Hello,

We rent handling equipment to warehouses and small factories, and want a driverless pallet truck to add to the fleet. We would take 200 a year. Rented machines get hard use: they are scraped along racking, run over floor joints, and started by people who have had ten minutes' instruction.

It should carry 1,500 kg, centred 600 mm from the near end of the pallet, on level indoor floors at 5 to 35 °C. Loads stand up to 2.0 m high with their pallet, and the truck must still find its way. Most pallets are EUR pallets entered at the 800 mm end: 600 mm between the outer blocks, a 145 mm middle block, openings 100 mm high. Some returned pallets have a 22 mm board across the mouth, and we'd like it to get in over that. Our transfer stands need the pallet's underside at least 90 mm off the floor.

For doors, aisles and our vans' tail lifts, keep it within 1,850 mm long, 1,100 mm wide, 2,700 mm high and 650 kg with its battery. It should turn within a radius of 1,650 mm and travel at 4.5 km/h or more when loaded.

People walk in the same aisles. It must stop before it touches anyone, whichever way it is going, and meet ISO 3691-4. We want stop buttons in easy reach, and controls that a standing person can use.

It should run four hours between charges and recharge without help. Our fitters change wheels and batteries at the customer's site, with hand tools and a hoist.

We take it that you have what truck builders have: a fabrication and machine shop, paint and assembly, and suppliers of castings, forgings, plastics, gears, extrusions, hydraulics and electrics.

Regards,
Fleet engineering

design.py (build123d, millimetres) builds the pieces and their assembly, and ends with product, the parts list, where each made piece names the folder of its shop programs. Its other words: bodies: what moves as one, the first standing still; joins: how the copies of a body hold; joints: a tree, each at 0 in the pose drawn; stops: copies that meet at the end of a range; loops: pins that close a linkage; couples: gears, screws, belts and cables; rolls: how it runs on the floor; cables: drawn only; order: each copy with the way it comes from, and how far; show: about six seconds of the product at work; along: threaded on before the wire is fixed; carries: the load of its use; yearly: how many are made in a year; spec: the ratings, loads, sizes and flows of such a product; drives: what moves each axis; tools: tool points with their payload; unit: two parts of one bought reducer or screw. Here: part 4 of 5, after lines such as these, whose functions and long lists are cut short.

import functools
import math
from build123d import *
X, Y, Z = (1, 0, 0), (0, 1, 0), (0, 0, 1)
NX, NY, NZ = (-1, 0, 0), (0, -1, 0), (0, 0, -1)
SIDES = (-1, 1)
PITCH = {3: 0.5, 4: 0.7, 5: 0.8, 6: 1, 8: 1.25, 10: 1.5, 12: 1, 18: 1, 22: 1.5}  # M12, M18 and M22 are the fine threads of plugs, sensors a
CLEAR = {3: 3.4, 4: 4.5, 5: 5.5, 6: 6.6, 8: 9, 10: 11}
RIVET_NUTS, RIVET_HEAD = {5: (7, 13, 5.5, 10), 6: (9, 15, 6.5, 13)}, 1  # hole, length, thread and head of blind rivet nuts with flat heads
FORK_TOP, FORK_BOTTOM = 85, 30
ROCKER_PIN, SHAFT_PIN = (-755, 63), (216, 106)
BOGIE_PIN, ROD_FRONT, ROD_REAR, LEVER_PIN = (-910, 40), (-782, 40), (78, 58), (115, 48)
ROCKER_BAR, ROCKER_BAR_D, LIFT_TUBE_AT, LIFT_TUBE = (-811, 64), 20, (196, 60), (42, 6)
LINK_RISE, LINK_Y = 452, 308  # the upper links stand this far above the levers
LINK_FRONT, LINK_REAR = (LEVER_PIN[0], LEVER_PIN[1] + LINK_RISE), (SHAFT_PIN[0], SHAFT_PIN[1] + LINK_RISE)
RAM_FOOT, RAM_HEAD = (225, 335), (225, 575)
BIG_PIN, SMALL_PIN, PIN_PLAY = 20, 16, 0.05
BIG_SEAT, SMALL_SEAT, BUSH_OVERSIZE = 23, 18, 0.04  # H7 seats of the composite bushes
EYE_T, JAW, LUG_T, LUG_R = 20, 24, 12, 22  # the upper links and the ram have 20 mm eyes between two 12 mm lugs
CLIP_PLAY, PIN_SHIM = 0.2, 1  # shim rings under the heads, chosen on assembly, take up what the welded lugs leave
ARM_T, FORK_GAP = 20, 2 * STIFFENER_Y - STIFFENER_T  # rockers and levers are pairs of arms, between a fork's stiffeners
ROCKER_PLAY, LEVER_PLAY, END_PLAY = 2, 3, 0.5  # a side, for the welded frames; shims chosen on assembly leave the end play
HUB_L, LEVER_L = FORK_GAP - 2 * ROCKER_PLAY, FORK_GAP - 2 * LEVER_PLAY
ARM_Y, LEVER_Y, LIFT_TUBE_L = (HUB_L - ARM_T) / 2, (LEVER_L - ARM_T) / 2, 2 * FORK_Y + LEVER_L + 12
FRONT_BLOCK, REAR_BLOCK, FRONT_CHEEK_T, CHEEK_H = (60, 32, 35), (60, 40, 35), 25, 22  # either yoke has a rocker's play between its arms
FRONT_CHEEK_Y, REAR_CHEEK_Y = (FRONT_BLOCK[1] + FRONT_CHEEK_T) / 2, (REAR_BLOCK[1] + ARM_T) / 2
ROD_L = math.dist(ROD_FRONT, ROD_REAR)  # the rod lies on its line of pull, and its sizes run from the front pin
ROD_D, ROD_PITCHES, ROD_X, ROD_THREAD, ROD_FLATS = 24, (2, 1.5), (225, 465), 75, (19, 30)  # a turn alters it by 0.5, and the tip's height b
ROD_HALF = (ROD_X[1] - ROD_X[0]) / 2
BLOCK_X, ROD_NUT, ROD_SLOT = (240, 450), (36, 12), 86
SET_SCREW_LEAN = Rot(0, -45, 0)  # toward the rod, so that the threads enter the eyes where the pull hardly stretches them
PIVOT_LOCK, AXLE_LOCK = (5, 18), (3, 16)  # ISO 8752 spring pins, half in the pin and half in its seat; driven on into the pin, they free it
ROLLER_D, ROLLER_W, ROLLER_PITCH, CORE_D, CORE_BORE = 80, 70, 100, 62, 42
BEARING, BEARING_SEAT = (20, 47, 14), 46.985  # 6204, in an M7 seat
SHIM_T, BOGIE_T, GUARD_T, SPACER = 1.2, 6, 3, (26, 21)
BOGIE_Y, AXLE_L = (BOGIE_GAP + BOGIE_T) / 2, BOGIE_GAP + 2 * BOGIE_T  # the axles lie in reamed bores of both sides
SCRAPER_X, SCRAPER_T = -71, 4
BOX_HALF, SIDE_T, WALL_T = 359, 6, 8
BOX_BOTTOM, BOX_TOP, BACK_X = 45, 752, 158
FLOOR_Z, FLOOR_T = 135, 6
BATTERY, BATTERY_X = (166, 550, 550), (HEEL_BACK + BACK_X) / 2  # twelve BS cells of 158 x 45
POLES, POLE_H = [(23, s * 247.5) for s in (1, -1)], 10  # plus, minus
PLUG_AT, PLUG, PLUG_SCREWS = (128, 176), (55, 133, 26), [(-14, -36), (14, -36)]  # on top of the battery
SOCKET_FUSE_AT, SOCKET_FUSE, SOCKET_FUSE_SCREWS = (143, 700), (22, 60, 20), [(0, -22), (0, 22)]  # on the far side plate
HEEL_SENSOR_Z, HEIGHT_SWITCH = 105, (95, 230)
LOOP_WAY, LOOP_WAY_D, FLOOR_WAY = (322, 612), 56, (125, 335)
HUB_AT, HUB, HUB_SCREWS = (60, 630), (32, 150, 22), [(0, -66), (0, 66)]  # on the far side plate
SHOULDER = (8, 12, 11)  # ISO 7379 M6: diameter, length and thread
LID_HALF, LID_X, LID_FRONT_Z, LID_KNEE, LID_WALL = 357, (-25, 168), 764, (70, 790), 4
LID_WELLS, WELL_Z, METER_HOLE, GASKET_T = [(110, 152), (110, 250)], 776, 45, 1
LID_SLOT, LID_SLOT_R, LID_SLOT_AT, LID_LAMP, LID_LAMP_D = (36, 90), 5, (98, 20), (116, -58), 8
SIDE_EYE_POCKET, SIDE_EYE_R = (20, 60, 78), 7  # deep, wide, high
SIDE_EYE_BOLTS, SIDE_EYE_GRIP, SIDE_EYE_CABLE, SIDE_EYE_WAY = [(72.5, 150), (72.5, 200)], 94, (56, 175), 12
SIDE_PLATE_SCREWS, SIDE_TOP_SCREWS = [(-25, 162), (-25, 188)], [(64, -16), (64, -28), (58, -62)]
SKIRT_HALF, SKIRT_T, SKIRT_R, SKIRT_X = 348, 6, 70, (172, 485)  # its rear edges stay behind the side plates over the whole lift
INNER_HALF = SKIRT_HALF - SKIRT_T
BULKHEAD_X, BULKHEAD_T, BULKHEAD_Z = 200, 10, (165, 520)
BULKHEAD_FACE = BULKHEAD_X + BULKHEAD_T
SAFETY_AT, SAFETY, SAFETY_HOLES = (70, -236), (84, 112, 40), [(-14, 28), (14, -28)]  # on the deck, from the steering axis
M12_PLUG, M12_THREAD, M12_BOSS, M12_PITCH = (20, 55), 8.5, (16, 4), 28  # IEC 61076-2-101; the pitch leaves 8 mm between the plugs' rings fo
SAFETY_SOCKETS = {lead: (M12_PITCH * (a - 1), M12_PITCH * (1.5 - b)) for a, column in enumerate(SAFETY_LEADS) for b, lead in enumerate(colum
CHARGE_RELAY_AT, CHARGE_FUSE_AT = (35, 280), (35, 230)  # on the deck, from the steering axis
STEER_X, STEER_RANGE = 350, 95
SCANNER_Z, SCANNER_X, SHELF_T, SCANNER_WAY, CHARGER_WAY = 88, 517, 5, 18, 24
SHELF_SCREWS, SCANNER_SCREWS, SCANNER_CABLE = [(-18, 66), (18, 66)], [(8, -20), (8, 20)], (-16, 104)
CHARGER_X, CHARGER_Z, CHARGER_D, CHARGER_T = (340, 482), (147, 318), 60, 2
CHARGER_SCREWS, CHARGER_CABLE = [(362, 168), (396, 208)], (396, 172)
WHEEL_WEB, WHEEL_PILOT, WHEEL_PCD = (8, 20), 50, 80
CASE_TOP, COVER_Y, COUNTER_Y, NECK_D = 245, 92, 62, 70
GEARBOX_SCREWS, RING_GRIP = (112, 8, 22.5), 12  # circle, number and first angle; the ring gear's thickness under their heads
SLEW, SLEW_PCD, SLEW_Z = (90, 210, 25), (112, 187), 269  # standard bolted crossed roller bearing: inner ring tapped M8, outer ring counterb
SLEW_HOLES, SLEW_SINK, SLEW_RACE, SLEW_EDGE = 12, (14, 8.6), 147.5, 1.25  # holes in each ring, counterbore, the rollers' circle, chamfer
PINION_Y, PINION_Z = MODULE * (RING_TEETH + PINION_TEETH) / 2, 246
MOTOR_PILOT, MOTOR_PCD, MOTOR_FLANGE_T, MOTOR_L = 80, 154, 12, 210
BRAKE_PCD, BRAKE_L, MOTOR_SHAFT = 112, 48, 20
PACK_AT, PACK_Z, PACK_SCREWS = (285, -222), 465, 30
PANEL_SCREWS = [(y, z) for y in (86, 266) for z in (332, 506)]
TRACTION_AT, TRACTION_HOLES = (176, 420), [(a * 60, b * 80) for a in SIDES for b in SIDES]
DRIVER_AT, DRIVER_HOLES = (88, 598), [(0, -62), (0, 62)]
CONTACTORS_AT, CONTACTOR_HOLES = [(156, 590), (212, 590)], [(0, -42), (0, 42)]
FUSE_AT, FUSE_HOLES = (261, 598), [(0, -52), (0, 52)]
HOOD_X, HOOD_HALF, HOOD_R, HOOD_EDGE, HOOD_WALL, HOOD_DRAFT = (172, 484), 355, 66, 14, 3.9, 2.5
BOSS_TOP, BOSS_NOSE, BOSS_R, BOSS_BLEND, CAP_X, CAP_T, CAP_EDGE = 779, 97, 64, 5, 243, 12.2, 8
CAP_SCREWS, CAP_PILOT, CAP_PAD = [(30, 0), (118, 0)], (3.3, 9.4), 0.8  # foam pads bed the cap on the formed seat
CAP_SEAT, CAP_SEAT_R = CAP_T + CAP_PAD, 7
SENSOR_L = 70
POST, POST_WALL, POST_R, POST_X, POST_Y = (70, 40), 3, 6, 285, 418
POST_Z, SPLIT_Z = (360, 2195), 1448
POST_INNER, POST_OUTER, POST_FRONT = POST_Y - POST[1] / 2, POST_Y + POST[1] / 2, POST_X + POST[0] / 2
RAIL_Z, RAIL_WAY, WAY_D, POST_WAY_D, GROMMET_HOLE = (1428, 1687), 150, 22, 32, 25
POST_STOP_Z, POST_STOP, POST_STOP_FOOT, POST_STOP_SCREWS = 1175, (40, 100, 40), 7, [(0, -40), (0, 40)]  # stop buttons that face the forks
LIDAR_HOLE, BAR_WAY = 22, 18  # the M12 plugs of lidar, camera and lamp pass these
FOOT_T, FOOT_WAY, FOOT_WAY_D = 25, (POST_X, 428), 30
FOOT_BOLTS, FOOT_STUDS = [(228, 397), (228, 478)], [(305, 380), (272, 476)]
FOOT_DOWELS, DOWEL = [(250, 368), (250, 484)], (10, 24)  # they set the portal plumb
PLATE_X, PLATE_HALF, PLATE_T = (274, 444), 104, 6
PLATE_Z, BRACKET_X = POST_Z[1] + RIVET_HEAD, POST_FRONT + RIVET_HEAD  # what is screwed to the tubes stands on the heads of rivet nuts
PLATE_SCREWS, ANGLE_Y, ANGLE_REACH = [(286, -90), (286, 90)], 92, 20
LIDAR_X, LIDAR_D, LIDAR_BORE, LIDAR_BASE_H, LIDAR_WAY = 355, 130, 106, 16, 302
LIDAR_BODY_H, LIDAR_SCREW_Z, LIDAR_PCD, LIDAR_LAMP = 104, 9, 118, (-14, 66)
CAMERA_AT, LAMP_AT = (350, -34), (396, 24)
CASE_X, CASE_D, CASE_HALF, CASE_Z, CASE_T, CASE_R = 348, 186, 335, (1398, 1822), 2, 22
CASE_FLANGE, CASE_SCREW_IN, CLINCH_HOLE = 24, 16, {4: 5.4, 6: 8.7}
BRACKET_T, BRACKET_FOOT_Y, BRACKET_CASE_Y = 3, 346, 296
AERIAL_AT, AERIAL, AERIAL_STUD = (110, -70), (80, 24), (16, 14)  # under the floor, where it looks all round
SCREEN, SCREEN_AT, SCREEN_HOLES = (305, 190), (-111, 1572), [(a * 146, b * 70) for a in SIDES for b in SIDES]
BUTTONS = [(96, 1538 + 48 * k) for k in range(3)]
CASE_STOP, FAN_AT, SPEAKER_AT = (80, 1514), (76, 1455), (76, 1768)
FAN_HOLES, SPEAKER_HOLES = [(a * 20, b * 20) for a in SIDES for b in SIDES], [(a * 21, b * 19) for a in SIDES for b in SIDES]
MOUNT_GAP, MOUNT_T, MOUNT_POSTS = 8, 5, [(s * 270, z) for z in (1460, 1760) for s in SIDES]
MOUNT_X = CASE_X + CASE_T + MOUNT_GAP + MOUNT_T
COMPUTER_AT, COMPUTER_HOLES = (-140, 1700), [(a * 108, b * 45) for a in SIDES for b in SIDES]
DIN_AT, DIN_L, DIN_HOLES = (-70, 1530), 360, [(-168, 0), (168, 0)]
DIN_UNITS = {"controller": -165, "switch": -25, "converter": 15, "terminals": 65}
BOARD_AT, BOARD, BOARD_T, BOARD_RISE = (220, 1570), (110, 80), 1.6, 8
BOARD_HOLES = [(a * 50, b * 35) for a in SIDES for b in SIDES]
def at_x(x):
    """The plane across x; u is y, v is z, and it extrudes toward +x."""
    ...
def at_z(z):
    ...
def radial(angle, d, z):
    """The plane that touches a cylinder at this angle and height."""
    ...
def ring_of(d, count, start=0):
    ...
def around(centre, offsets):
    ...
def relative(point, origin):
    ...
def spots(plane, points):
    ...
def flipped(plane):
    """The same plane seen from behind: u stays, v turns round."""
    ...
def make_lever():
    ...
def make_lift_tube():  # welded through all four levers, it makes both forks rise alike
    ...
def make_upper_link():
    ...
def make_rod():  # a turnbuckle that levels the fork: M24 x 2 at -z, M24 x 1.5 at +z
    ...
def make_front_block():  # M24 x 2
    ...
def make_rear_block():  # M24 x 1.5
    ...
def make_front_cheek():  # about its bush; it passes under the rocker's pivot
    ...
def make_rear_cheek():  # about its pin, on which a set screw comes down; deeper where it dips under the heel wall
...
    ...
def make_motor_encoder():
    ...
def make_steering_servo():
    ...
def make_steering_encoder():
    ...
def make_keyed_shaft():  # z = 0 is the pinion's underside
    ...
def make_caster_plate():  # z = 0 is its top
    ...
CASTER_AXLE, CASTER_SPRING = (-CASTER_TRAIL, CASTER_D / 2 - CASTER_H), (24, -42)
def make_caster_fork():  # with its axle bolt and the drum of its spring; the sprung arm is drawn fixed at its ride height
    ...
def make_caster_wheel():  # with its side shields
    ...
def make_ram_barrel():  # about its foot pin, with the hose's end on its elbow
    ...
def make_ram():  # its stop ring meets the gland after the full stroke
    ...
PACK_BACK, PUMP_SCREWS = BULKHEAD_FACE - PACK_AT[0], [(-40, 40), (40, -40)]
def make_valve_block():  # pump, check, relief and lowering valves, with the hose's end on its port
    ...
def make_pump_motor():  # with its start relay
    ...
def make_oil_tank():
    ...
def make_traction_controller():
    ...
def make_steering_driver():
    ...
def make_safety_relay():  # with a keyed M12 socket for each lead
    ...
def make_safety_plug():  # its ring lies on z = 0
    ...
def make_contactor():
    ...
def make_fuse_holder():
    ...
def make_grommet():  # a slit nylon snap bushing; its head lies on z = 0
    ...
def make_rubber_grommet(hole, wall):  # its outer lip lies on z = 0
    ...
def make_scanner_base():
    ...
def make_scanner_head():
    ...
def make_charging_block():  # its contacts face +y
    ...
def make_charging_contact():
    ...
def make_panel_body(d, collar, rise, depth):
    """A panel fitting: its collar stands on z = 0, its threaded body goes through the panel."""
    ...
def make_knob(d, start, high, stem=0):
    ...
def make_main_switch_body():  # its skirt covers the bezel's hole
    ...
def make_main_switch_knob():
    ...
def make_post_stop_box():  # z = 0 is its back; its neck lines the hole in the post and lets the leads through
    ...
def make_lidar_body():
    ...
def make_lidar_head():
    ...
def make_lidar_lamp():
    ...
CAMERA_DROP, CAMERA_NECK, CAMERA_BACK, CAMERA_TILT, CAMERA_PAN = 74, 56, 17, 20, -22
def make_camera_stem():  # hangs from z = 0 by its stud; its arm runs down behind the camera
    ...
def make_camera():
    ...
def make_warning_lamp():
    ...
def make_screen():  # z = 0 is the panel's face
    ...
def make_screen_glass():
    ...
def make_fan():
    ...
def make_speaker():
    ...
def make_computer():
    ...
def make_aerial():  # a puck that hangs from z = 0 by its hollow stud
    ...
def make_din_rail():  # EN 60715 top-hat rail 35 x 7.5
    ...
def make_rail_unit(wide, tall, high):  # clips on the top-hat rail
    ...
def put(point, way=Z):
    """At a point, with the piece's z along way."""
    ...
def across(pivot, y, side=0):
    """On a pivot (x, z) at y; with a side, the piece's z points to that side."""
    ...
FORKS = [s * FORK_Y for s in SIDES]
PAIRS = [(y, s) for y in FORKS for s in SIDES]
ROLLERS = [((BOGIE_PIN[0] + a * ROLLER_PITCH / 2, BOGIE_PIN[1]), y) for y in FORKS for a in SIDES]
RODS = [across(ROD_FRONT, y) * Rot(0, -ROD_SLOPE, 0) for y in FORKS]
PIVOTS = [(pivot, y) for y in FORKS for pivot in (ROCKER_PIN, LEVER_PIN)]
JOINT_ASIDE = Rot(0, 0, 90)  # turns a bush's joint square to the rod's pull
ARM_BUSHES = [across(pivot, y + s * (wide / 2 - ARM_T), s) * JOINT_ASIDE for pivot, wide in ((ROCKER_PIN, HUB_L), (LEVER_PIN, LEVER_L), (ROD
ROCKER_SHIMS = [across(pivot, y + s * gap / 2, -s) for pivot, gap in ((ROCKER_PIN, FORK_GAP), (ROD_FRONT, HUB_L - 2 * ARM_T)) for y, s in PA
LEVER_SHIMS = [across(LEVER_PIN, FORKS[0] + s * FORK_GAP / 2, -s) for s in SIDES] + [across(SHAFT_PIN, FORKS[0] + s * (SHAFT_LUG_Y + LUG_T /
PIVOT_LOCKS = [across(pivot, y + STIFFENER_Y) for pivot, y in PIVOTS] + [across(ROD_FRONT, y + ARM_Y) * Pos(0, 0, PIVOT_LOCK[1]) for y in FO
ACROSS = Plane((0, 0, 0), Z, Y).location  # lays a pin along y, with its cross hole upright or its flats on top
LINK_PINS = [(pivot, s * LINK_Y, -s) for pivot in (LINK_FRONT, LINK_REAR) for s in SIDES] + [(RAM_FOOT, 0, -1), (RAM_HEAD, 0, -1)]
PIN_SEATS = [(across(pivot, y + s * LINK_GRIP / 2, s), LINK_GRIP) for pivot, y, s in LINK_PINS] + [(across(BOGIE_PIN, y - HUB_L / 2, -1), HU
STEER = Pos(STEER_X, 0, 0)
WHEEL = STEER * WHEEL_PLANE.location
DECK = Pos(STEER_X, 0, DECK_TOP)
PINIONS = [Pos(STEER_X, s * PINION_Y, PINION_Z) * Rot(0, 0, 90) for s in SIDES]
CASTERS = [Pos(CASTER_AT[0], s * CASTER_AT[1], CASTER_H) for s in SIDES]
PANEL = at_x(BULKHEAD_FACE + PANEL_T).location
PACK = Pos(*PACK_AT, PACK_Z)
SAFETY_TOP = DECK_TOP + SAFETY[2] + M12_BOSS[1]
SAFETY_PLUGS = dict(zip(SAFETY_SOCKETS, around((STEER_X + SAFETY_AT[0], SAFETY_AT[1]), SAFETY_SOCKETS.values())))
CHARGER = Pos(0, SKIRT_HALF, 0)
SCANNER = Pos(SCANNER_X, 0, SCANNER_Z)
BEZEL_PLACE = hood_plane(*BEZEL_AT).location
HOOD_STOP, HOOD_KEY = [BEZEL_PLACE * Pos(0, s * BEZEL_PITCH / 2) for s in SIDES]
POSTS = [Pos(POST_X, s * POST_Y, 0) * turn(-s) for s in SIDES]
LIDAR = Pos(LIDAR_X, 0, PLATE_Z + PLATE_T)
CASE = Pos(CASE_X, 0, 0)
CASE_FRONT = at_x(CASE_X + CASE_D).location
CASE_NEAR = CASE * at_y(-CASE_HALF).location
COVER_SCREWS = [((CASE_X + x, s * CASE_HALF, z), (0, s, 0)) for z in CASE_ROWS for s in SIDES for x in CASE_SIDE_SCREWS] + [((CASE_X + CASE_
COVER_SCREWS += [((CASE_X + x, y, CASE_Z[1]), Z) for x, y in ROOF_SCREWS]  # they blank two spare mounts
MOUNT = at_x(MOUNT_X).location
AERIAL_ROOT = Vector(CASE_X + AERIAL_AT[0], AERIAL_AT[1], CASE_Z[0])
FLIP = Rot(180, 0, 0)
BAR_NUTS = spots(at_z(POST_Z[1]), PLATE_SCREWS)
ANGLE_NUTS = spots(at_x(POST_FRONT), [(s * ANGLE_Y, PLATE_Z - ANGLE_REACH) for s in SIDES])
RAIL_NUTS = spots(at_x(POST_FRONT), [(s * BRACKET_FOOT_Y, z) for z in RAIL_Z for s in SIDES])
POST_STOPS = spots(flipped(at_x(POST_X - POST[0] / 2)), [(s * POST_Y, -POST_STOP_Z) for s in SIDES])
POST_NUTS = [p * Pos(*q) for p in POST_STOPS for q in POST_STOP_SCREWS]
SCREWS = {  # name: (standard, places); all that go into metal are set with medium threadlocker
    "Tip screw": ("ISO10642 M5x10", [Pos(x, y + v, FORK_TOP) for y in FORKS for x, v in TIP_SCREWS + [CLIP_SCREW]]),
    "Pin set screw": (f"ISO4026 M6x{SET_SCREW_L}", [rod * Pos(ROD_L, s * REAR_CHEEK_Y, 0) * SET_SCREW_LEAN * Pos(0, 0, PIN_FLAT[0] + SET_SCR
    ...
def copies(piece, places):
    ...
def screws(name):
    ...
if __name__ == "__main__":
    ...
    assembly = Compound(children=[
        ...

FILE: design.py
        *copies(make_ring(METER_HOLE - 1, 54, 6), [Pos(*p, WELL_Z - LID_WALL - 6) for p in LID_WELLS]),  # Meter nut
        Pos(*LID_LAMP, LID_KNEE[1]) * make_panel_body(8, 14, 3, 18),  # Charge lamp-1
        Pos(*LID_LAMP, LID_KNEE[1] - LID_WALL - 3) * make_nut(8, 11, 3),  # Charge lamp nut-1
        *copies(make_lever(), [across(LEVER_PIN, y + s * LEVER_Y) for y, s in PAIRS]),  # Lever
        across(LIFT_TUBE_AT, 0) * make_lift_tube(),  # Lift tube-1
        *copies(make_upper_link(), [across(LINK_FRONT, s * LINK_Y) for s in SIDES]),  # Upper link
        *copies(make_rod(), [rod * put((sum(ROD_X) / 2, 0, 0), X) for rod in RODS]),  # Rod
        *copies(make_nut(ROD_D, *ROD_NUT), [rod * put((BLOCK_X[0] + FRONT_BLOCK[0] / 2, 0, 0), X) for rod in RODS]),  # Front rod nut
        *copies(make_nut(ROD_D, *ROD_NUT), [rod * put((BLOCK_X[1] - REAR_BLOCK[0] / 2, 0, 0), NX) for rod in RODS]),  # Rear rod nut
        *copies(make_front_block(), [rod * Pos(BLOCK_X[0], 0, 0) for rod in RODS]),  # Front block
        *copies(make_rear_block(), [rod * Pos(BLOCK_X[1], 0, 0) for rod in RODS]),  # Rear block
        *copies(make_front_cheek(), [rod * Pos(0, s * FRONT_CHEEK_Y, 0) for rod in RODS for s in SIDES]),  # Front cheek

        *copies(make_rear_cheek(), [rod * Pos(ROD_L, s * REAR_CHEEK_Y, 0) for rod in RODS for s in SIDES]),  # Rear cheek
        *copies(make_rod_pin(), [rod * Pos(ROD_L, 0, 0) * SET_SCREW_LEAN * ACROSS for rod in RODS]),  # Rod pin
        *copies(make_rocker_pin(), [across(ROD_FRONT, y) * ACROSS for y in FORKS]),  # Rocker pin
        *copies(make_rocker_arm(), [across(ROCKER_PIN, y + s * ARM_Y) for y, s in PAIRS]),  # Rocker arm
        *copies(make_rocker_bar(), [across(ROCKER_BAR, y) for y in FORKS]),  # Rocker bar
        *copies(make_bogie_side(), [across(BOGIE_PIN, y + s * BOGIE_Y) for y, s in PAIRS]),  # Bogie side
        *copies(make_bogie_guard(), [Pos(BOGIE_PIN[0], y, FORK_TOP - GUARD_T) for y in FORKS]),  # Bogie guard
        *copies(make_scraper(), [Pos(BOGIE_PIN[0] + SCRAPER_X, y, FORK_TOP - GUARD_T - SCRAPER_T) for y in FORKS]),  # Scraper
        *copies(make_roller_core(), [across(pivot, y, 1) for pivot, y in ROLLERS]),  # Roller core
        *copies(make_roller_tyre(), [across(pivot, y, 1) for pivot, y in ROLLERS]),  # Roller tyre
        *copies(make_roller_axle(), [across(pivot, y) * ACROSS for pivot, y in ROLLERS]),  # Roller axle
        *copies(make_spring_pin(*AXLE_LOCK), [across(pivot, y + BOGIE_Y) * Pos(0, 0, -2) for pivot, y in ROLLERS]),  # Axle lock pin
        *copies(make_bearing_spacer(), [across(pivot, y, 1) for pivot, y in ROLLERS]),  # Bearing spacer
        *copies(make_ring(29.2, *BEARING[1:]), [across(pivot, y + s * ROLLER_W / 2, -s) for pivot, y in ROLLERS for s in SIDES]),  # Bearing outer ring
        *copies(make_ring(BEARING[0], 28.6, BEARING[2]), [across(pivot, y + s * ROLLER_W / 2, -s) for pivot, y in ROLLERS for s in SIDES]),  # Bearing inner ring
        *copies(make_ring(BEARING[0] + 0.1, 28, SHIM_T), [across(pivot, y + s * ROLLER_W / 2, s) for pivot, y in ROLLERS for s in SIDES]),  # Roller shim
        *copies(make_pivot_pin(), [across(pivot, y) * ACROSS for pivot, y in PIVOTS]),  # Pivot pin
        *copies(make_spring_pin(*PIVOT_LOCK), PIVOT_LOCKS),  # Pivot lock pin
        *copies(make_ring(BIG_PIN + 0.1, 28, ROCKER_PLAY - END_PLAY), ROCKER_SHIMS),  # Rocker shim
        *copies(make_ring(BIG_PIN + 0.1, 28, LEVER_PLAY - END_PLAY), LEVER_SHIMS),  # Lever shim
        *copies(make_ring(SMALL_PIN + 0.1, 22, (JAW - EYE_T) / 2 - END_PLAY), [across(LINK_REAR, side * LINK_Y + s * JAW / 2, -s) for side in SIDES for s in SIDES]),  # Link shim
        *copies(make_link_pin(), [seat * Pos(0, 0, PIN_SHIM) for seat, _ in PIN_SEATS[:-2]]),  # Link pin
        *copies(make_bogie_pin(), [seat * Pos(0, 0, PIN_SHIM) for seat, _ in PIN_SEATS[-2:]]),  # Bogie pin
        *copies(make_ring(SMALL_PIN + 0.1, 22, PIN_SHIM), [seat for seat, _ in PIN_SEATS]),  # Pin shim
        *copies(make_circlip(), [seat * Pos(0, 0, -grip - CLIP_PLAY - 0.05) * FLIP for seat, grip in PIN_SEATS]),  # Circlip
        *copies(make_big_bush(ARM_T), ARM_BUSHES),  # Arm bush
        *copies(make_big_bush(FRONT_CHEEK_T), [across(ROD_FRONT, y + s * FRONT_BLOCK[1] / 2, s) * JOINT_ASIDE for y, s in PAIRS]),  # Rod bush
        *copies(make_bush(SMALL_PIN, SMALL_SEAT, EYE_T), [across(pivot, y + EYE_T / 2, 1) for pivot, y, _ in LINK_PINS[:4]]),  # Eye bush
        *copies(make_bush(SMALL_PIN, SMALL_SEAT, ARM_T), [across(BOGIE_PIN, y + s * HUB_L / 2, s) for y, s in PAIRS]),  # Bogie bush
        across(RAM_FOOT, 0) * make_ram_barrel(),  # Ram barrel-1
        across(RAM_FOOT, 0) * make_ram(),  # Ram-1
        PACK * make_valve_block(),  # Valve block-1
        PACK * make_pump_motor(),  # Pump motor-1
        PACK * make_oil_tank(),  # Oil tank-1
        *copies(make_hexagon_bolt(), [put((BULKHEAD_X, PACK_AT[1] + s * PACK_SCREWS, PACK_Z), NX) for s in SIDES]),  # Power pack bolt
        STEER * make_gearbox(),  # Gearbox-1
        STEER * make_input_pinion(),  # Input pinion-1
        Pos(STEER_X, COUNTER_Y, 0) * make_countershaft(),  # Countershaft-1
        WHEEL * make_wheel_shaft(),  # Wheel shaft-1
        WHEEL * make_wheel_rim(),  # Wheel rim-1
        WHEEL * make_wheel_tyre(),  # Wheel tyre-1
        Pos(STEER_X, 0, CASE_TOP) * make_ring_gear(),  # Ring gear-1
        Pos(STEER_X, 0, SLEW_Z) * make_slewing_ring(True),  # Slewing outer ring-1
        Pos(STEER_X, 0, SLEW_Z) * make_slewing_ring(False),  # Slewing inner ring-1
        DECK * make_motor_stator(),  # Motor stator-1
        DECK * make_motor_rotor(),  # Motor rotor-1
        DECK * Pos(0, 0, MOTOR_L) * make_brake_body(),  # Brake body-1
        DECK * Pos(0, 0, MOTOR_L) * make_brake_disc(),  # Brake disc-1
        DECK * Pos(0, 0, MOTOR_L + BRAKE_L) * make_motor_encoder(),  # Motor encoder-1
        DECK * Pos(0, -PINION_Y, 0) * make_steering_servo(),  # Steering servo-1
        PINIONS[0] * make_keyed_shaft(),  # Servo shaft-1
        DECK * Pos(0, PINION_Y, 0) * make_steering_encoder(),  # Steering encoder-1
        PINIONS[1] * make_keyed_shaft(),  # Encoder shaft-1
        *copies(make_pinion(), PINIONS),  # Pinion
        *copies(make_key(), PINIONS),  # Pinion key
        *copies(make_ring(5.3, 20, 2), [p * Pos(0, 0, -2) for p in PINIONS]),  # Pinion washer
        *copies(make_caster_shim(), CASTERS),  # Caster shim
        *copies(make_caster_plate(), CASTERS),  # Caster plate
        *copies(make_caster_fork(), CASTERS),  # Caster fork
        *copies(make_caster_wheel(), [c * across(CASTER_AXLE, 0, 1) for c in CASTERS]),  # Caster wheel
        Pos(BULKHEAD_FACE, 0, 0) * make_controller_plate(),  # Controller plate-1
        PANEL * Pos(*TRACTION_AT) * make_traction_controller(),  # Traction controller-1
        PANEL * Pos(*DRIVER_AT) * make_steering_driver(),  # Steering driver-1
        *copies(make_contactor(), [PANEL * Pos(*at) for at in CONTACTORS_AT]),  # Contactor
        PANEL * Pos(*FUSE_AT) * make_fuse_holder(),  # Main fuse-1
        DECK * Pos(*CHARGE_RELAY_AT) * Rot(0, 0, 90) * make_contactor(),  # Charge relay-1
        DECK * Pos(*CHARGE_FUSE_AT) * Rot(0, 0, 90) * make_fuse_holder(),  # Charge fuse-1
        DECK * Pos(*SAFETY_AT) * make_safety_relay(),  # Safety relay-1
        *copies(make_safety_plug(), spots(at_z(SAFETY_TOP), SAFETY_PLUGS.values())),  # Safety plug
        Pos(SKIRT_X[1], 0, 0) * make_scanner_shelf(),  # Scanner shelf-1
        SCANNER * make_scanner_base(),  # Scanner base-1
        SCANNER * make_scanner_head(),  # Scanner head-1
        CHARGER * make_charger_housing(),  # Charger housing-1
        CHARGER * make_charging_block(),  # Charging block-1
        *copies(make_charging_contact(), [CHARGER * Pos(sum(CHARGER_X) / 2, 0, z) for z in (242, 288)]),  # Charging contact
        make_hood(),  # Hood-1
        hood_ridge().location * make_hood_plug(),  # Hood plug-1
        *copies(make_ring(CLEAR[4], 50, CAP_PAD), spots(boss_plane(CAP_SEAT), CAP_SCREWS)),  # Cap pad
        boss_plane(CAP_T).location * make_cap(),  # Cap-1
        *copies(make_ring(6.4, 18, 1.6), [hood_side(s).location for s in SIDES]),  # Hood washer
        *copies(make_tapping_screw(), spots(flipped(boss_plane(CAP_SEAT + HOOD_WALL)), CAP_SCREWS)),  # Cap screw
        BEZEL_PLACE * make_switch_bezel(),  # Switch bezel-1
        HOOD_STOP * make_panel_body(22, 29, 18, 44),  # Hood stop body-1
        HOOD_STOP * make_knob(44, 18, 22, 8),  # Hood stop head-1
        HOOD_KEY * make_main_switch_body(),  # Main switch body-1
        HOOD_KEY * make_main_switch_knob(),  # Main switch knob-1
        *copies(make_post_spacer(), [Pos(0, s * (SKIRT_HALF + FOOT_T / 2), 0) for s in SIDES]),  # Post spacer
        *copies(make_post_foot(), [Pos(0, s * (POST_INNER - FOOT_T / 2), 0) for s in SIDES]),  # Post foot
        *copies(make_nut(10, 16, 8.4), [across(p, s * INNER_HALF, -s) for s in SIDES for p in FOOT_BOLTS]),  # Foot nut
        *copies(make_dowel(DOWEL[0] + 0.012, DOWEL[1], 6), [across(p, s * INNER_HALF, s) for s in SIDES for p in FOOT_DOWELS]),  # Foot dowel
        POSTS[0] * make_near_lower_post(),  # Near lower post-1
        POSTS[1] * make_far_lower_post(),  # Far lower post-1
        *copies(make_upper_post(), POSTS),  # Upper post
        *copies(make_splice(), [p * Pos(0, 0, SPLIT_Z) for p in POSTS]),  # Splice
        *copies(make_collar(), [p * Pos(0, 0, SPLIT_Z) for p in POSTS]),  # Collar
        *copies(make_rail(), [Pos(POST_X, 0, z) for z in RAIL_Z]),  # Rail
        Pos(POST_X, 0, POST_Z[1] - POST[1] / 2) * make_top_bar(),  # Top bar-1
        *copies(make_rivet_nut(6), BAR_NUTS + RAIL_NUTS),  # Large rivet nut
        *copies(make_rivet_nut(5), ANGLE_NUTS + POST_NUTS),  # Small rivet nut
        Pos(0, 0, PLATE_Z) * make_lidar_plate(),  # Lidar plate-1
        *copies(make_plate_angle(), [Pos(BRACKET_X, s * ANGLE_Y, PLATE_Z) for s in SIDES]),  # Plate angle
        LIDAR * make_lidar_base(),  # Lidar base-1
        LIDAR * make_lidar_body(),  # Lidar body-1
        LIDAR * make_lidar_head(),  # Lidar head-1
        LIDAR * radial(LIDAR_LAMP[0], LIDAR_D, LIDAR_LAMP[1]).location * make_lidar_lamp(),  # Lidar lamp-1
        Pos(*CAMERA_AT, PLATE_Z) * Rot(0, 0, CAMERA_PAN) * make_camera_stem(),  # Camera stem-1
        Pos(*CAMERA_AT, PLATE_Z) * Rot(0, 0, CAMERA_PAN) * make_camera(),  # Camera-1
        Pos(*LAMP_AT, PLATE_Z) * make_warning_lamp(),  # Warning lamp-1
        *copies(make_case_bracket(), [Pos(BRACKET_X, 0, z) * Rot(90 - 90 * s, 0, 0) for z in RAIL_Z for s in SIDES]),  # Case bracket
        *copies(make_clinch_nut(6, 11, 4), [put((CASE_X - BRACKET_T, *p), NX) for p in CASE_MOUNTS]),  # Bracket nut
        CASE * make_case_back(),  # Case back-1
        *copies(make_rubber_grommet(BAR_WAY, POST_WALL), spots(at_x(POST_FRONT), [(y, POST_Z[1] - POST[1] / 2) for _, y in (CAMERA_AT, LAMP_AT)])),  # Bar grommet
        *copies(make_rubber_grommet(WAY_D, POST_WALL), spots(at_x(POST_FRONT), [(RAIL_WAY, z) for z in RAIL_Z])),  # Rail grommet
        *copies(make_rubber_grommet(FOOT_WAY_D, SKIRT_T), [across(FOOT_WAY, INNER_HALF, -1)] + [Pos(FLOOR_WAY[0], s * FLOOR_WAY[1], FLOOR_Z + FLOOR_T) for s in SIDES]),  # Plate grommet
        Pos(LIDAR_WAY, 0, POST_Z[1]) * make_rubber_grommet(LIDAR_HOLE, POST_WALL),  # Lidar grommet-1
        put((SKIRT_X[1] - SKIRT_T, *SCANNER_CABLE), NX) * make_rubber_grommet(SCANNER_WAY, SKIRT_T),  # Scanner grommet-1
        across(CHARGER_CABLE, INNER_HALF, -1) * make_rubber_grommet(CHARGER_WAY, SKIRT_T),  # Charger grommet-1
        across(SIDE_EYE_CABLE, -BOX_HALF, 1) * make_rubber_grommet(SIDE_EYE_WAY, SIDE_T),  # Side grommet-1
        put((BACK_X, *LOOP_WAY), NX) * make_rubber_grommet(LOOP_WAY_D, WALL_T),  # Loop grommet-1
        *copies(make_grommet(), spots(at_x(CASE_X + CASE_T), [(RAIL_WAY, z) for z in RAIL_Z])),  # Grommet
        Pos(CASE_X, 0, CASE_Z[1]) * make_case_end(),  # Case end-1
        Pos(CASE_X, 0, CASE_Z[0]) * FLIP * make_case_floor(),  # Case floor-1
        Pos(AERIAL_ROOT) * make_aerial(),  # Aerial-1
        Pos(AERIAL_ROOT) * Pos(0, 0, CASE_T) * make_nut(AERIAL_STUD[0], 22, 5),  # Aerial nut-1
        *copies(make_clinch_nut(4, 7.9, 2), [put(Vector(p) - Vector(way) * CASE_T * (1 if way == Z else 2), -Vector(way)) for p, way in COVER_SCREWS]),  # Clinch nut
        CASE * make_case_cover(),  # Case cover-1
        CASE * make_near_case_side(),  # Near case side-1
        CASE * make_far_case_side(),  # Far case side-1
        CASE_FRONT * Pos(*SCREEN_AT) * make_screen(),  # Touch screen-1
        CASE_FRONT * Pos(*SCREEN_AT) * make_screen_glass(),  # Screen glass-1
        *copies(make_panel_body(22, 30, 7, 40), [CASE_FRONT * Pos(*p) for p in BUTTONS]),  # Button body
        *copies(make_knob(25, 7, 4), [CASE_FRONT * Pos(*p) for p in BUTTONS]),  # Button cap
        CASE_NEAR * Pos(*CASE_STOP) * make_panel_body(22, 32, 6, 45),  # Case stop body-1
        CASE_NEAR * Pos(*CASE_STOP) * make_knob(29, 6, 12),  # Case stop head-1
        *copies(make_post_stop_box(), [p * Pos(0, 0, RIVET_HEAD) for p in POST_STOPS]),  # Post stop box
        *copies(make_knob(38, POST_STOP[2], 14, 8), [p * Pos(0, 0, RIVET_HEAD) for p in POST_STOPS]),  # Post stop head
        *copies(make_ring(22, 29, 6), [p * Pos(0, 0, -HOOD_WALL - 6) for p in (HOOD_STOP, HOOD_KEY)] + [CASE_FRONT * Pos(*p, -CASE_T - 6) for p in BUTTONS] + [CASE_NEAR * Pos(*CASE_STOP, -CASE_T - 6)]),  # Button nut
        CASE_NEAR * Pos(*FAN_AT) * make_fan_grille(),  # Fan grille-1
        CASE_NEAR * Pos(*FAN_AT, -CASE_T) * FLIP * make_fan(),  # Fan-1
        CASE_NEAR * Pos(*SPEAKER_AT) * make_speaker_grille(),  # Speaker grille-1
        CASE_NEAR * Pos(*SPEAKER_AT, -CASE_T) * FLIP * make_speaker(),  # Speaker-1
        *copies(make_ring(6, CLINCH_HOLE[6], CASE_T + MOUNT_GAP), spots(at_x(CASE_X), MOUNT_POSTS)),  # Mounting spacer
        Pos(MOUNT_X - MOUNT_T, 0, 0) * make_mounting_plate(),  # Mounting plate-1
        MOUNT * Pos(*COMPUTER_AT) * make_computer(),  # Computer-1
        MOUNT * Pos(*DIN_AT) * make_din_rail(),  # Top-hat rail-1
        MOUNT * Pos(DIN_UNITS["controller"], DIN_AT[1]) * make_rail_unit(120, 100, 70),  # Vehicle controller-1
        MOUNT * Pos(DIN_UNITS["switch"], DIN_AT[1]) * make_rail_unit(30, 110, 85),  # Network switch-1
        MOUNT * Pos(DIN_UNITS["converter"], DIN_AT[1]) * make_rail_unit(40, 120, 100),  # DC converter-1
        MOUNT * Pos(DIN_UNITS["terminals"], DIN_AT[1]) * make_rail_unit(48, 60, 44),  # Terminal block-1
        *copies(make_standoff(), [MOUNT * Pos(*p) for p in around(BOARD_AT, BOARD_HOLES)]),  # Board stand-off
        MOUNT * Pos(*BOARD_AT, BOARD_RISE) * make_interface_board(),  # Interface board-1
        *screws("Tip screw"),  # Tip screw
        *screws("Pin set screw"),  # Pin set screw
        *screws("Scraper screw"),  # Scraper screw
        *screws("Clamp screw"),  # Clamp screw
        *screws("Plug screw"),  # Plug screw
        *screws("Pole screw"),  # Pole screw
        *screws("Socket fuse screw"),  # Socket fuse screw
        *screws("Hub screw"),  # Hub screw
        *screws("Side housing screw"),  # Side housing screw
        *screws("Side shield screw"),  # Side shield screw
        *screws("Blanking screw"),  # Blanking screw
        *screws("Side sensor screw"),  # Side sensor screw
        *screws("Side guard screw"),  # Side guard screw
        *screws("Shaft screw"),  # Shaft screw
        *screws("Caster screw"),  # Caster screw
        *screws("Wheel screw"),  # Wheel screw
        *screws("Ring gear screw"),  # Ring gear screw
        *screws("Outer ring screw"),  # Outer ring screw
        *screws("Slewing ring screw"),  # Slewing ring screw
        *screws("Motor screw"),  # Motor screw
        *screws("Brake screw"),  # Brake screw
        *screws("Encoder screw"),  # Encoder screw
        *screws("Servo screw"),  # Servo screw

        *screws("Pinion screw"),  # Pinion screw
        *screws("Charge relay screw"),  # Charge relay screw
        *screws("Safety relay screw"),  # Safety relay screw
        *screws("Pump motor screw"),  # Pump motor screw
        *screws("Controller plate screw"),  # Controller plate screw
        *screws("Controller screw"),  # Controller screw
        *screws("Shelf screw"),  # Shelf screw
        *screws("Scanner screw"),  # Scanner screw
        *screws("Charger screw"),  # Charger screw
        *screws("Hood screw"),  # Hood screw
        *screws("Foot bolt"),  # Foot bolt
        *screws("Foot screw"),  # Foot screw
        *screws("Collar screw"),  # Collar screw
        *screws("Lidar plate screw"),  # Lidar plate screw
        *screws("Angle screw"),  # Angle screw
        *screws("Angle top screw"),  # Angle top screw
        *screws("Lidar base screw"),  # Lidar base screw
        *screws("Lidar screw"),  # Lidar screw
        *screws("Bracket screw"),  # Bracket screw
        *screws("Post stop screw"),  # Post stop screw
        *screws("Case screw"),  # Case screw
        *screws("Mounting screw"),  # Mounting screw
        *screws("Cover screw"),  # Cover screw
        *screws("Screen screw"),  # Screen screw
        *screws("Grille screw"),  # Grille screw
        *screws("Computer screw"),  # Computer screw
        *screws("Rail screw"),  # Rail screw
        *screws("Board screw"),  # Board screw
    ])


# ---------------------------------------------------------------- product
def n(name, *numbers):
    """Names of copies: n("Pin", 1, 2) is Pin-1 and Pin-2."""
    return [f"{name}-{k}" for k in numbers or (1,)]


def upto(name, last, first=1):
    return n(name, *range(first, last + 1))


def every(name):
    return upto(name, len(SCREWS[name][1]))


def one(*names):
    return [f"{name}-1" for name in names]


def pair(name, k):
    """The two copies that belong to fork, roller or side k."""
    return n(name, 2 * k - 1, 2 * k)


def made(material, finish, *names):
    return {name: {"folder": name.lower().replace(" ", "_").replace("-", "_"), "material": material, "finish": finish} for name in names}


def bought(name, finish, grams, material="mild steel S235", threads=()):
    return {"bought": name, "finish": finish, "material": material, "grams": grams, **({"threads": list(threads)} if threads else {})}


def thread(plane, points, d, depth, male=False, pitch=None):
    """Threads that run from a plane against its normal."""
    return [{"male": male, "d": d, "pitch": pitch or PITCH[d], "from": list(plane.from_local_coords((*p, 0))), "to": list(plane.from_local_coords((*p, -depth)))} for p in points]


def stud(d, top, length, pitch=None):
    return thread(at_z(top), [(0, 0)], d, length, True, pitch)


def nut_thread(d, high, pitch=None):
    return thread(at_z(high), [(0, 0)], d, high, False, pitch)


def rivet_nut(d, grams):
    _, length, threaded, _ = RIVET_NUTS[d]
    return bought(f"blind rivet nut M{d}, flat head, sheet 0.5-3, steel", ZINC, grams, S235, thread(at_z(RIVET_HEAD - length + threaded), [(0, 0)], d, threaded))


def grommet(hole, wall):
    return bought(f"rubber grommet for a {hole} mm hole in {wall} mm wall", "black rubber", round(0.008 * hole * (wall + 4), 1), "rubber EPDM")


def point(pivot, y):
    return [pivot[0], y, pivot[1]]


GREY, BLACK, YELLOW, ZINC, DARK = "#a9a6ab paint", "#1d1f23 paint", "#f9b826 paint", "zinc steel", "#16171a plastic"
S235, S355, AL = "mild steel S235", "structural steel S355", "aluminium 6061-T6"
GEARBOX = "vertical drive gearbox, helical and spiral bevel, 20.6:1, oil filled"
MOTOR = "AC traction motor 24 V 1.2 kW 2600 rpm, splined shaft"
SERVO = "steering servo 24 V 400 W with encoder and planetary reducer 40:1"
ANGLE_ENCODER = "absolute safety encoder, PL d, multi-turn, 24 V, keyed shaft, a two-channel safe output and a CANopen output"
BRAKE = "spring-applied brake 8 N m, 24 V 25 W, splined hub"
ROLLER = "pallet truck load roller 80 x 70, polyurethane 92 Shore A on a steel core, for two 6204, 550 kg"
DRIVE_WHEEL = "bolt-on drive wheel 210 x 75, polyurethane 92 Shore A on a steel rim, 1100 kg"
SLEWING = "bolted crossed roller bearing 90 x 210 x 25, static 76.8 kN, sealed"
CYLINDER = "single-acting hydraulic cylinder, 40 mm ram, 120 stroke, 210 bar, eye ends"
POWER_PACK = "hydraulic power pack 24 V 1.5 kW, 4 l/min, relief 190 bar, with check valve and normally closed lowering valve 24 V 20 W"
CASTER = "spring-loaded swivel castor, top plate 100 x 85, 75 x 30 polyurethane, 300 kg, 12 mm of travel"
LIDAR_UNIT = "navigation lidar, 360 degrees, 24 V 10 W, M12 sockets for Ethernet and supply"
LOW_SCANNER = "safety laser scanner, 270 degrees, PL d, 24 V 4 W, two OSSD outputs, 16 fields chosen by four two-channel inputs, flying lead"
CAMERA = "camera 24 V 3 W on a swivel stem"
TOUCH = "panel touch screen 12 inch, 24 V 12 W"
CONTACTS = "charging contact block, 2 poles, 24 V 60 A"
HOOD_STOP_UNIT, CASE_STOP_UNIT = "emergency stop button 22 mm, 44 mm head, twist release, 2 NC", "emergency stop button 22 mm, 29 mm head, twist release, 2 NC"
MAIN_SWITCH, BUTTON = "main switch 22 mm with removable key knob, 24 V 10 A", "push button 22 mm, momentary, 1 NO, 24 V"
POST_STOP_UNIT = "emergency stop button in a slim box 40 x 100 x 40, 38 mm head, twist release, 2 NC, cable entry in its back"
M22, M6_UP = stud(22, 0, 20), thread(flipped(Plane.XY), [(0, 0)], 6, PLATE_T, True)

PIECES = {
    **made(S235, GREY, "Skirt", "Bulkhead", "Deck", "Caster bracket", "Hood tab", "Hood guide", "Lead tube", "Heel wall", "Back wall", "Battery floor", "Battery guide", "Near side plate", "Far side plate", "Hinge lug",
           "Finger guard", "Finger guard rib"),
    **made(S355, GREY, "Shaft lug", "Link lug", "Ram lug", "Box lug", "Ram rib", "Wall bar"),
    **made(S355, "#2b2e34 paint", "Fork", "Fork nose", "Entry lug"),  # as S355MC, for the bends
    **made(S355, "#2b2e34 paint", "Fork stiffener", "Lever", "Lift tube", "Upper link", "Front cheek", "Rear cheek", "Rocker arm", "Rocker bar"),
    **made(S235, YELLOW, "Bogie side", "Bogie guard"),
    **made(S235, BLACK, "Post spacer", "Post foot", "Near lower post", "Far lower post", "Upper post", "Collar", "Rail", "Top bar", "Lidar plate", "Scanner shelf", "Charger housing", "Side shield", "Side guard", "Side flap"),
    **made(S235, ZINC, "Tip bracket", "Scraper", "Caster shim", "Battery clamp", "Splice", "Plate angle", "Case bracket", "Bearing spacer"),
    **made("alloy steel 42CrMo4", "chrome", "Link pin", "Bogie pin"),
    **made("hardened shaft steel", "ground steel", "Cross shaft"),
    **made("alloy steel 42CrMo4", "ground steel", "Pivot pin", "Rocker pin", "Rod pin"),  # hardened right through, tempered and ground; oiled, as chrome would start fatigue cracks
    **made("hardened shaft steel", "ground steel", "Roller axle"),
    **made("alloy steel 42CrMo4", "blackened steel", "Ring gear", "Pinion"),  # from quenched and tempered bar; the teeth are induction-hardened
    **made("steel DC01", YELLOW, "Case back", "Case end", "Case floor", "Case cover", "Near case side", "Far case side"),
    **made("stainless steel 304", "stainless steel 304", "Fan grille", "Speaker grille"),
    **made("aluminium 5052-H32", "aluminium", "Controller plate", "Mounting plate"),
    **made(AL, BLACK, "Side spacer", "Side housing", "Lidar base"),
    **made("ABS", YELLOW, "Hood", "Cap"),
    **made("ABS", "#a9a8b0 paint", "Lid"),
    **made("ABS", DARK, "Lid lug", "Switch bezel"),
    **made("FR4", "green", "Interface board"),
    "Heel wall": {**made(S235, GREY, "Heel wall")["Heel wall"], "threads": thread(at_x(WALL_T), [(0, HEEL_SENSOR_Z)], 18, WALL_T)},
    "Bulkhead": {**made(S235, GREY, "Bulkhead")["Bulkhead"], "threads": thread(at_x(BULKHEAD_T), [(s * HEIGHT_SWITCH[0], HEIGHT_SWITCH[1]) for s in SIDES], 18, BULKHEAD_T) + thread(at_x(BULKHEAD_T), PANEL_SCREWS, 6, BULKHEAD_T)},
    "Rod": {**made("alloy steel 42CrMo4", ZINC, "Rod")["Rod"],
            "threads": stud(ROD_D, ROD_THREAD - ROD_HALF, ROD_THREAD, ROD_PITCHES[0]) + stud(ROD_D, ROD_HALF, ROD_THREAD, ROD_PITCHES[1])},
    **{name: {**made(S355, "#2b2e34 paint", name)[name], "threads": thread(at_x(size[0] / 2), [(0, 0)], ROD_D, size[0], pitch=pitch)}
       for name, size, pitch in zip(("Front block", "Rear block"), (FRONT_BLOCK, REAR_BLOCK), ROD_PITCHES)},
    **{name: {"bought": f"ISO4035 M{ROD_D}x{pitch}"} for name, pitch in zip(("Front rod nut", "Rear rod nut"), ROD_PITCHES)},
    **{name: {"bought": standard, "finish": ZINC} for name, (standard, _) in SCREWS.items()},
    "Collar screw": {"bought": SCREWS["Collar screw"][0], "finish": "blackened steel"},
    "Lidar plate screw": {"bought": SCREWS["Lidar plate screw"][0], "finish": "blackened steel"},
    "Cap screw": {"bought": "TAPPING 4.2x13"},
    "Foot nut": {"bought": "ISO4032 M10"},
    "Clinch nut": {"bought": "CLINCH M4"},
    "Bracket nut": {"bought": "CLINCH M6"},
    "Power pack bolt": {"bought": "ISO4017 M10x25"},  # a spanner reaches it between the frames
    "Hinge screw": bought("shoulder screw 8 x 12, M6, ISO 7379, 12.9", "blackened steel", 11.9, "alloy steel 42CrMo4", stud(6, -2.6, SHOULDER[2] - 2.6)),
    "Large rivet nut": rivet_nut(6, 4.2),
    "Small rivet nut": rivet_nut(5, 2.1),
    "Roller core": bought(ROLLER, ZINC, 820),
    "Roller tyre": bought(ROLLER, "#d9a021 rubber", 165, "TPU"),
    "Wheel rim": bought(DRIVE_WHEEL, ZINC, 4900),
    "Wheel tyre": bought(DRIVE_WHEEL, "#d9a021 rubber", 1060, "TPU"),
    "Entry roller": bought("pallet entry roller 60 x 20, bore 10, polyamide, 150 kg", DARK, 62, "PA6"),
    "Entry axle": {"bought": "ISO2338 10x100"},
    "Entry spacer": bought("spacer sleeve 10.2 x 14 x 43", DARK, 3.5, "PA6"),
    "Foot dowel": bought("pull dowel ISO 8735 10 m6 x 24, tapped M6", "ground steel", 12, "tool steel O1"),
    "Hood plug": bought("blind grommet for a 5 mm hole in 4 mm wall", "#f9b826 rubber", 0.2, "rubber EPDM"),
    "Bearing outer ring": {"bought": "BEARING 6204"},
    "Bearing inner ring": {"bought": "BEARING 6204"},
    "Shaft washer": bought("large washer ISO 7093 8.4 x 24 x 2", ZINC, 6),
    "Hood washer": bought("large washer ISO 7093 6.4 x 18 x 1.6", ZINC, 2.8),
    "Pinion washer": bought("shaft end washer 5.3 x 20 x 2", ZINC, 5),
    "Roller shim": bought("shim ring DIN 988 20 x 28 x 1.2", "steel", 2.8),
    "Rocker shim": bought("shim ring DIN 988 20 x 28 x 1.5", "steel", 3.5),
    "Link shim": bought("shim ring DIN 988 16 x 22 x 1.5", "steel", 2.1),
    "Lever shim": bought("shim rings DIN 988 20 x 28, a pack of 2.5", "steel", 5.9),
    "Pivot lock pin": bought("slotted spring pin ISO 8752 5 x 18, heavy duty, 17.54 kN", "oiled spring steel", 1.6, "spring steel"),
    "Axle lock pin": bought("slotted spring pin ISO 8752 3 x 16, heavy duty, 6.32 kN", "oiled spring steel", 0.5, "spring steel"),
    "Pin shim": bought("shim ring DIN 988 16 x 22 x 1", "steel", 1.4),
    "Mounting spacer": {"bought": "STANDOFF M6x10"},
    "Circlip": bought("shaft circlip DIN 471 16 x 1, groove 15.2 x 1.1", "blackened spring steel", 0.8, "spring steel"),
    "Arm bush": bought("wrapped composite bush 20 x 23 x 20", "tin-plated steel", 15),
    "Rod bush": bought("wrapped composite bush 20 x 23 x 25", "tin-plated steel", 19),
    "Eye bush": bought("dry plain bearing, PTFE on steel, 16/18 x 20", "tin-plated steel", 8),
    "Bogie bush": bought("dry plain bearing, PTFE on steel, 16/18 x 20", "tin-plated steel", 8),
    "Pinion key": bought("parallel key DIN 6885 A 6 x 6 x 36", "steel", 9.8, "steel C45"),
    "Board stand-off": bought("hexagon stand-off M3 x 8, male and female", "brass", 1.6, "brass C360", thread(at_z(BOARD_RISE), [(0, 0)], 3, 7) + stud(3, 0, 6)),
    "Cable clip": bought("cable clip for 4 mm cable, with M5 insert", DARK, 3, "PA6", thread(Plane.XY, [(0, 0)], 5, 9)),
    "Sensor nut": bought("sensor lock nut M18 x 1", "nickel", 8, "brass C360", nut_thread(18, 4)),
    "Button nut": bought("panel ring nut M22 x 1.5", DARK, 2, "PA6", nut_thread(22, 6)),
    "Meter nut": bought("panel ring nut M44 x 1.5", DARK, 5, "PA6", nut_thread(METER_HOLE - 1, 6, 1.5)),
    "Meter gasket": bought("flat panel gasket 45 x 53 x 1.2", "black rubber", 0.8, "rubber EPDM"),  # drawn as squeezed
    "Cap pad": bought("foam washer 4.5 x 50 x 1.2", "black rubber", 0.4, "foam"),  # drawn as squeezed
    "Charge lamp nut": bought("panel nut M8 x 0.75", "nickel", 1.3, "brass C360", nut_thread(8, 3, 0.75)),
    "Gearbox": bought(GEARBOX, "dark grey paint", 7500, "cast iron", thread(at_z(CASE_TOP), ring_of(*GEARBOX_SCREWS), 8, 14)),
    "Input pinion": bought(GEARBOX, "steel", 120, "case-hardening steel 16MnCr5"),
    "Countershaft": bought(GEARBOX, "steel", 870, "case-hardening steel 16MnCr5"),
    "Wheel shaft": bought(GEARBOX, "steel", 2700, "case-hardening steel 16MnCr5", thread(at_z(36), ring_of(WHEEL_PCD, 6), 10, 16)),
    "Slewing outer ring": bought(SLEWING, "ground steel", 3100, "bearing steel 100Cr6"),
    "Slewing inner ring": bought(SLEWING, "ground steel", 1900, "bearing steel 100Cr6", thread(at_z(SLEW[2]), ring_of(SLEW_PCD[0], SLEW_HOLES), 8, SLEW[2])),
    "Motor stator": bought(MOTOR, "black paint", 10500, S235, thread(at_z(MOTOR_L), ring_of(BRAKE_PCD, 3, 60), 6, 15)),
    "Motor rotor": bought(MOTOR, "steel", 5200),
    "Brake body": bought(BRAKE, ZINC, 2350, S235, thread(at_z(BRAKE_L), [(0, -36), (0, 36)], 4, 10)),
    "Brake disc": bought(BRAKE, "black", 260),
    "Motor encoder": bought("safety encoder, hollow shaft 10 mm, 1024 pulses, two outputs, 24 V", "blue paint", 250, AL, ()),
    "Steering servo": bought(SERVO, "black paint", 3300, AL),
    "Servo shaft": bought(SERVO, "steel", 260, "steel C45", thread(at_z(14), [(0, 0)], 5, 13.5)),
    "Steering encoder": bought(ANGLE_ENCODER, "aluminium", 480, AL),
    "Encoder shaft": bought(ANGLE_ENCODER, "steel", 260, "steel C45", thread(at_z(14), [(0, 0)], 5, 13.5)),
    "Caster plate": bought(CASTER, ZINC, 470),
    "Caster fork": bought(CASTER, ZINC, 520),
    "Caster wheel": bought(CASTER, "#55565a plastic", 330, "PA6"),
    "Ram barrel": bought(CYLINDER, "black paint", 1800),
    "Ram": bought(CYLINDER, "chrome", 1900, "steel C45"),
    "Valve block": bought(POWER_PACK, "aluminium", 2600, AL, thread(flipped(at_x(PACK_BACK)), [(s * PACK_SCREWS, 0) for s in SIDES], 10, 20) + thread(at_z(25), PUMP_SCREWS, 6, 16)),
    "Pump motor": bought(POWER_PACK, "black paint", 5600),
    "Oil tank": bought(POWER_PACK, "white plastic", 800, "HDPE"),
    "Battery": bought("lead-acid traction battery 24 V 150 Ah, twelve cells in a steel tray with two lifting eyes", "#26282b paint", 140000, S235,
                      thread(at_z(BATTERY[2]), around(relative(PLUG_AT, (BATTERY_X, 0)), PLUG_SCREWS), 5, 12) + thread(at_z(BATTERY[2] + POLE_H), [relative(POLES[0], (BATTERY_X, 0))], 10, 16)),
    "Battery fuse": bought("terminal fuse 200 A, 58 V, with its bar for an M10 pole", "red plastic", 70, "copper"),
    "Socket fuse": bought("fuse holder with fuse 40 A", DARK, 45, "PA6-GF30", thread(at_z(12), SOCKET_FUSE_SCREWS, 5, 12)),
    "Battery plug": bought("battery connector, 2 poles, 24 V 175 A, 340 A peak", "red plastic", 250, "PC"),
    "Sensor hub": bought("CANopen input box 24 V with six M12 sockets", DARK, 150, "PA6", thread(at_z(12), HUB_SCREWS, 5, 12)),
    "Grommet": {**bought("slit nylon snap bushing for a 25 mm hole in 2 mm sheet", DARK, 1.2, "PA6"), "flexible": True},
    "Bar grommet": grommet(BAR_WAY, POST_WALL),
    "Rail grommet": grommet(WAY_D, POST_WALL),
    "Plate grommet": grommet(FOOT_WAY_D, SKIRT_T),
    "Lidar grommet": grommet(LIDAR_HOLE, POST_WALL),
    "Scanner grommet": grommet(SCANNER_WAY, SKIRT_T),
    "Charger grommet": grommet(CHARGER_WAY, SKIRT_T),
    "Side grommet": grommet(SIDE_EYE_WAY, SIDE_T),
    "Loop grommet": grommet(LOOP_WAY_D, WALL_T),
    "Traction controller": bought("AC motor controller 24 V 180 A, CANopen, with safe torque off and a pump output", "#22303f plastic", 1700, AL),
    "Steering driver": bought("servo driver 24 V 20 A, 50 A peak, CANopen, fused", "black paint", 550, AL),
    "Contactor": bought("main contactor 24 V 200 A, breaks 1000 A, with mirror contact", DARK, 450, "PA6-GF30"),
    "Main fuse": bought("fuse holder with main fuse 150 A and control fuse 10 A", DARK, 180, "PA6-GF30"),
    "Charge relay": bought("charging contactor 24 V 100 A", DARK, 450, "PA6-GF30"),
    "Charge fuse": bought("fuse holder with fuse 80 A", DARK, 160, "PA6-GF30"),
    "Photo-eye": bought("photoelectric sensor M18 x 1, 24 V, PNP", "nickel", 70, "brass C360", stud(18, SENSOR_L, SENSOR_L)),
    "Height switch": bought("inductive sensor M18 x 1, 8 mm, 24 V, PNP", "nickel", 70, "brass C360", stud(18, SENSOR_L, SENSOR_L)),
    "Side sensor": bought("laser distance sensor 24 V", DARK, 130, "ABS", thread(at_z(SIDE_EYE_AT[1] + SIDE_EYE_POCKET[2] / 2), SIDE_TOP_SCREWS[2:], 5, 9)),
    "Scanner base": bought(LOW_SCANNER, "#1b3f94 paint", 170, AL, thread(at_z(9), SCANNER_SCREWS, 4, 9)),
    "Scanner head": bought(LOW_SCANNER, DARK, 90, "PC"),
    "Charging block": bought(CONTACTS, DARK, 1200, "PA6"),
    "Charging contact": bought(CONTACTS, "copper", 130, "copper"),
    "Battery gauge": bought("battery gauge and hour meter 24 V, round", DARK, 70, "ABS", stud(METER_HOLE - 1, 0, 20, 1.5)),
    "Charging socket": bought("charging socket 24 V 30 A with a two-channel pilot contact and cap, round", DARK, 80, "ABS", stud(METER_HOLE - 1, 0, 20, 1.5)),
    "Charge lamp": bought("indicator lamp 8 mm, 24 V", "blackened steel", 6, "brass C360", stud(8, 0, 14, 0.75)),
    "Hood stop body": bought(HOOD_STOP_UNIT, DARK, 42, "PA6", M22),
    "Hood stop head": bought(HOOD_STOP_UNIT, "#e5341c plastic", 16, "PA6"),
    "Case stop body": bought(CASE_STOP_UNIT, "dark grey plastic", 40, "PA6", M22),
    "Case stop head": bought(CASE_STOP_UNIT, "#d3231c plastic", 8, "PA6"),
    "Post stop box": bought(POST_STOP_UNIT, "yellow plastic", 130, "PA6"),
    "Post stop head": bought(POST_STOP_UNIT, "#d3231c plastic", 14, "PA6"),
    "Main switch body": bought(MAIN_SWITCH, DARK, 45, "PA6", M22),
    "Main switch knob": bought(MAIN_SWITCH, DARK, 22, "PA6"),
    "Button body": bought(BUTTON, DARK, 30, "PA6", M22),
    "Button cap": bought(BUTTON, "#3a3b42 plastic", 2, "PA6"),
    "Lidar body": bought(LIDAR_UNIT, "#2a52b5 paint", 1500, AL, [t for a in LIDAR_ANGLES for t in thread(radial(a, LIDAR_BORE, LIDAR_SCREW_Z), [(0, 0)], 4, 11)]),
    "Lidar head": bought(LIDAR_UNIT, DARK, 550, "PC"),
    "Lidar lamp": bought(LIDAR_UNIT, "#2fae6a plastic", 3, "PC"),
    "Camera stem": bought(CAMERA, "stainless steel 304", 90, "stainless steel 304", M6_UP),
    "Camera": bought(CAMERA, DARK, 260, "ABS"),
    "Warning lamp": bought("LED warning lamp 24 V 2 W, stud mounted", "#c8281a plastic", 70, "PC", M6_UP),
    "Touch screen": bought(TOUCH, DARK, 1700, AL, thread(at_z(6.8), SCREEN_HOLES, 4, 6.8)),
    "Screen glass": bought(TOUCH, "#4f86c6 plastic", 120, "glass"),
    "Fan": bought("fan 50 x 15, 24 V 1.5 W", DARK, 25, "PBT-GF30", thread(at_z(15), FAN_HOLES, 3, 15)),
    "Speaker": bought("loudspeaker 16 ohm 2 W", DARK, 40, S235, thread(at_z(4), SPEAKER_HOLES, 3, 4)),
    "Computer": bought("fanless industrial computer 24 V 35 W with radio, two RP-SMA sockets", "dark grey paint", 1900, AL),
    "Aerial": bought("puck aerial 2.4 and 5 GHz, two elements, M16 x 1.5 stud, two 0.5 m coax leads with RP-SMA plugs", DARK, 120, "ASA", stud(AERIAL_STUD[0], AERIAL_STUD[1], AERIAL_STUD[1], 1.5)),
    "Aerial nut": bought("panel nut M16 x 1.5", "nickel", 9, "brass C360", nut_thread(AERIAL_STUD[0], 5, 1.5)),
    "Top-hat rail": bought("top-hat rail EN 60715, 35 x 7.5, 360 long", ZINC, 120),
    "Vehicle controller": bought("vehicle controller, CANopen, 24 V 6 W, for top-hat rail", "grey plastic", 450, "PC"),
    "Safety relay": bought("programmable safety relay, PL e, 24 V 9 A, twelve M12 sockets: two-channel inputs, speed and angle monitor, five safe outputs of 2 A, four field-select pairs, CANopen",
                           "yellow plastic", 560, "PC", thread(at_z(SAFETY[2] + M12_BOSS[1]), SAFETY_SOCKETS.values(), 12, M12_THREAD + 1)),
    "Safety plug": bought("circular cable plug M12, straight, field-wired, 4 to 12 pins as its lead needs", DARK, 22, "PA6", stud(12, 0, M12_THREAD)),
    "Network switch": bought("Ethernet switch, 5 ports, 24 V, for top-hat rail", "blue plastic", 250, "PC"),
    "DC converter": bought("isolated DC converter 24 V to 24 V 120 W, for top-hat rail", "aluminium", 520, "PC"),
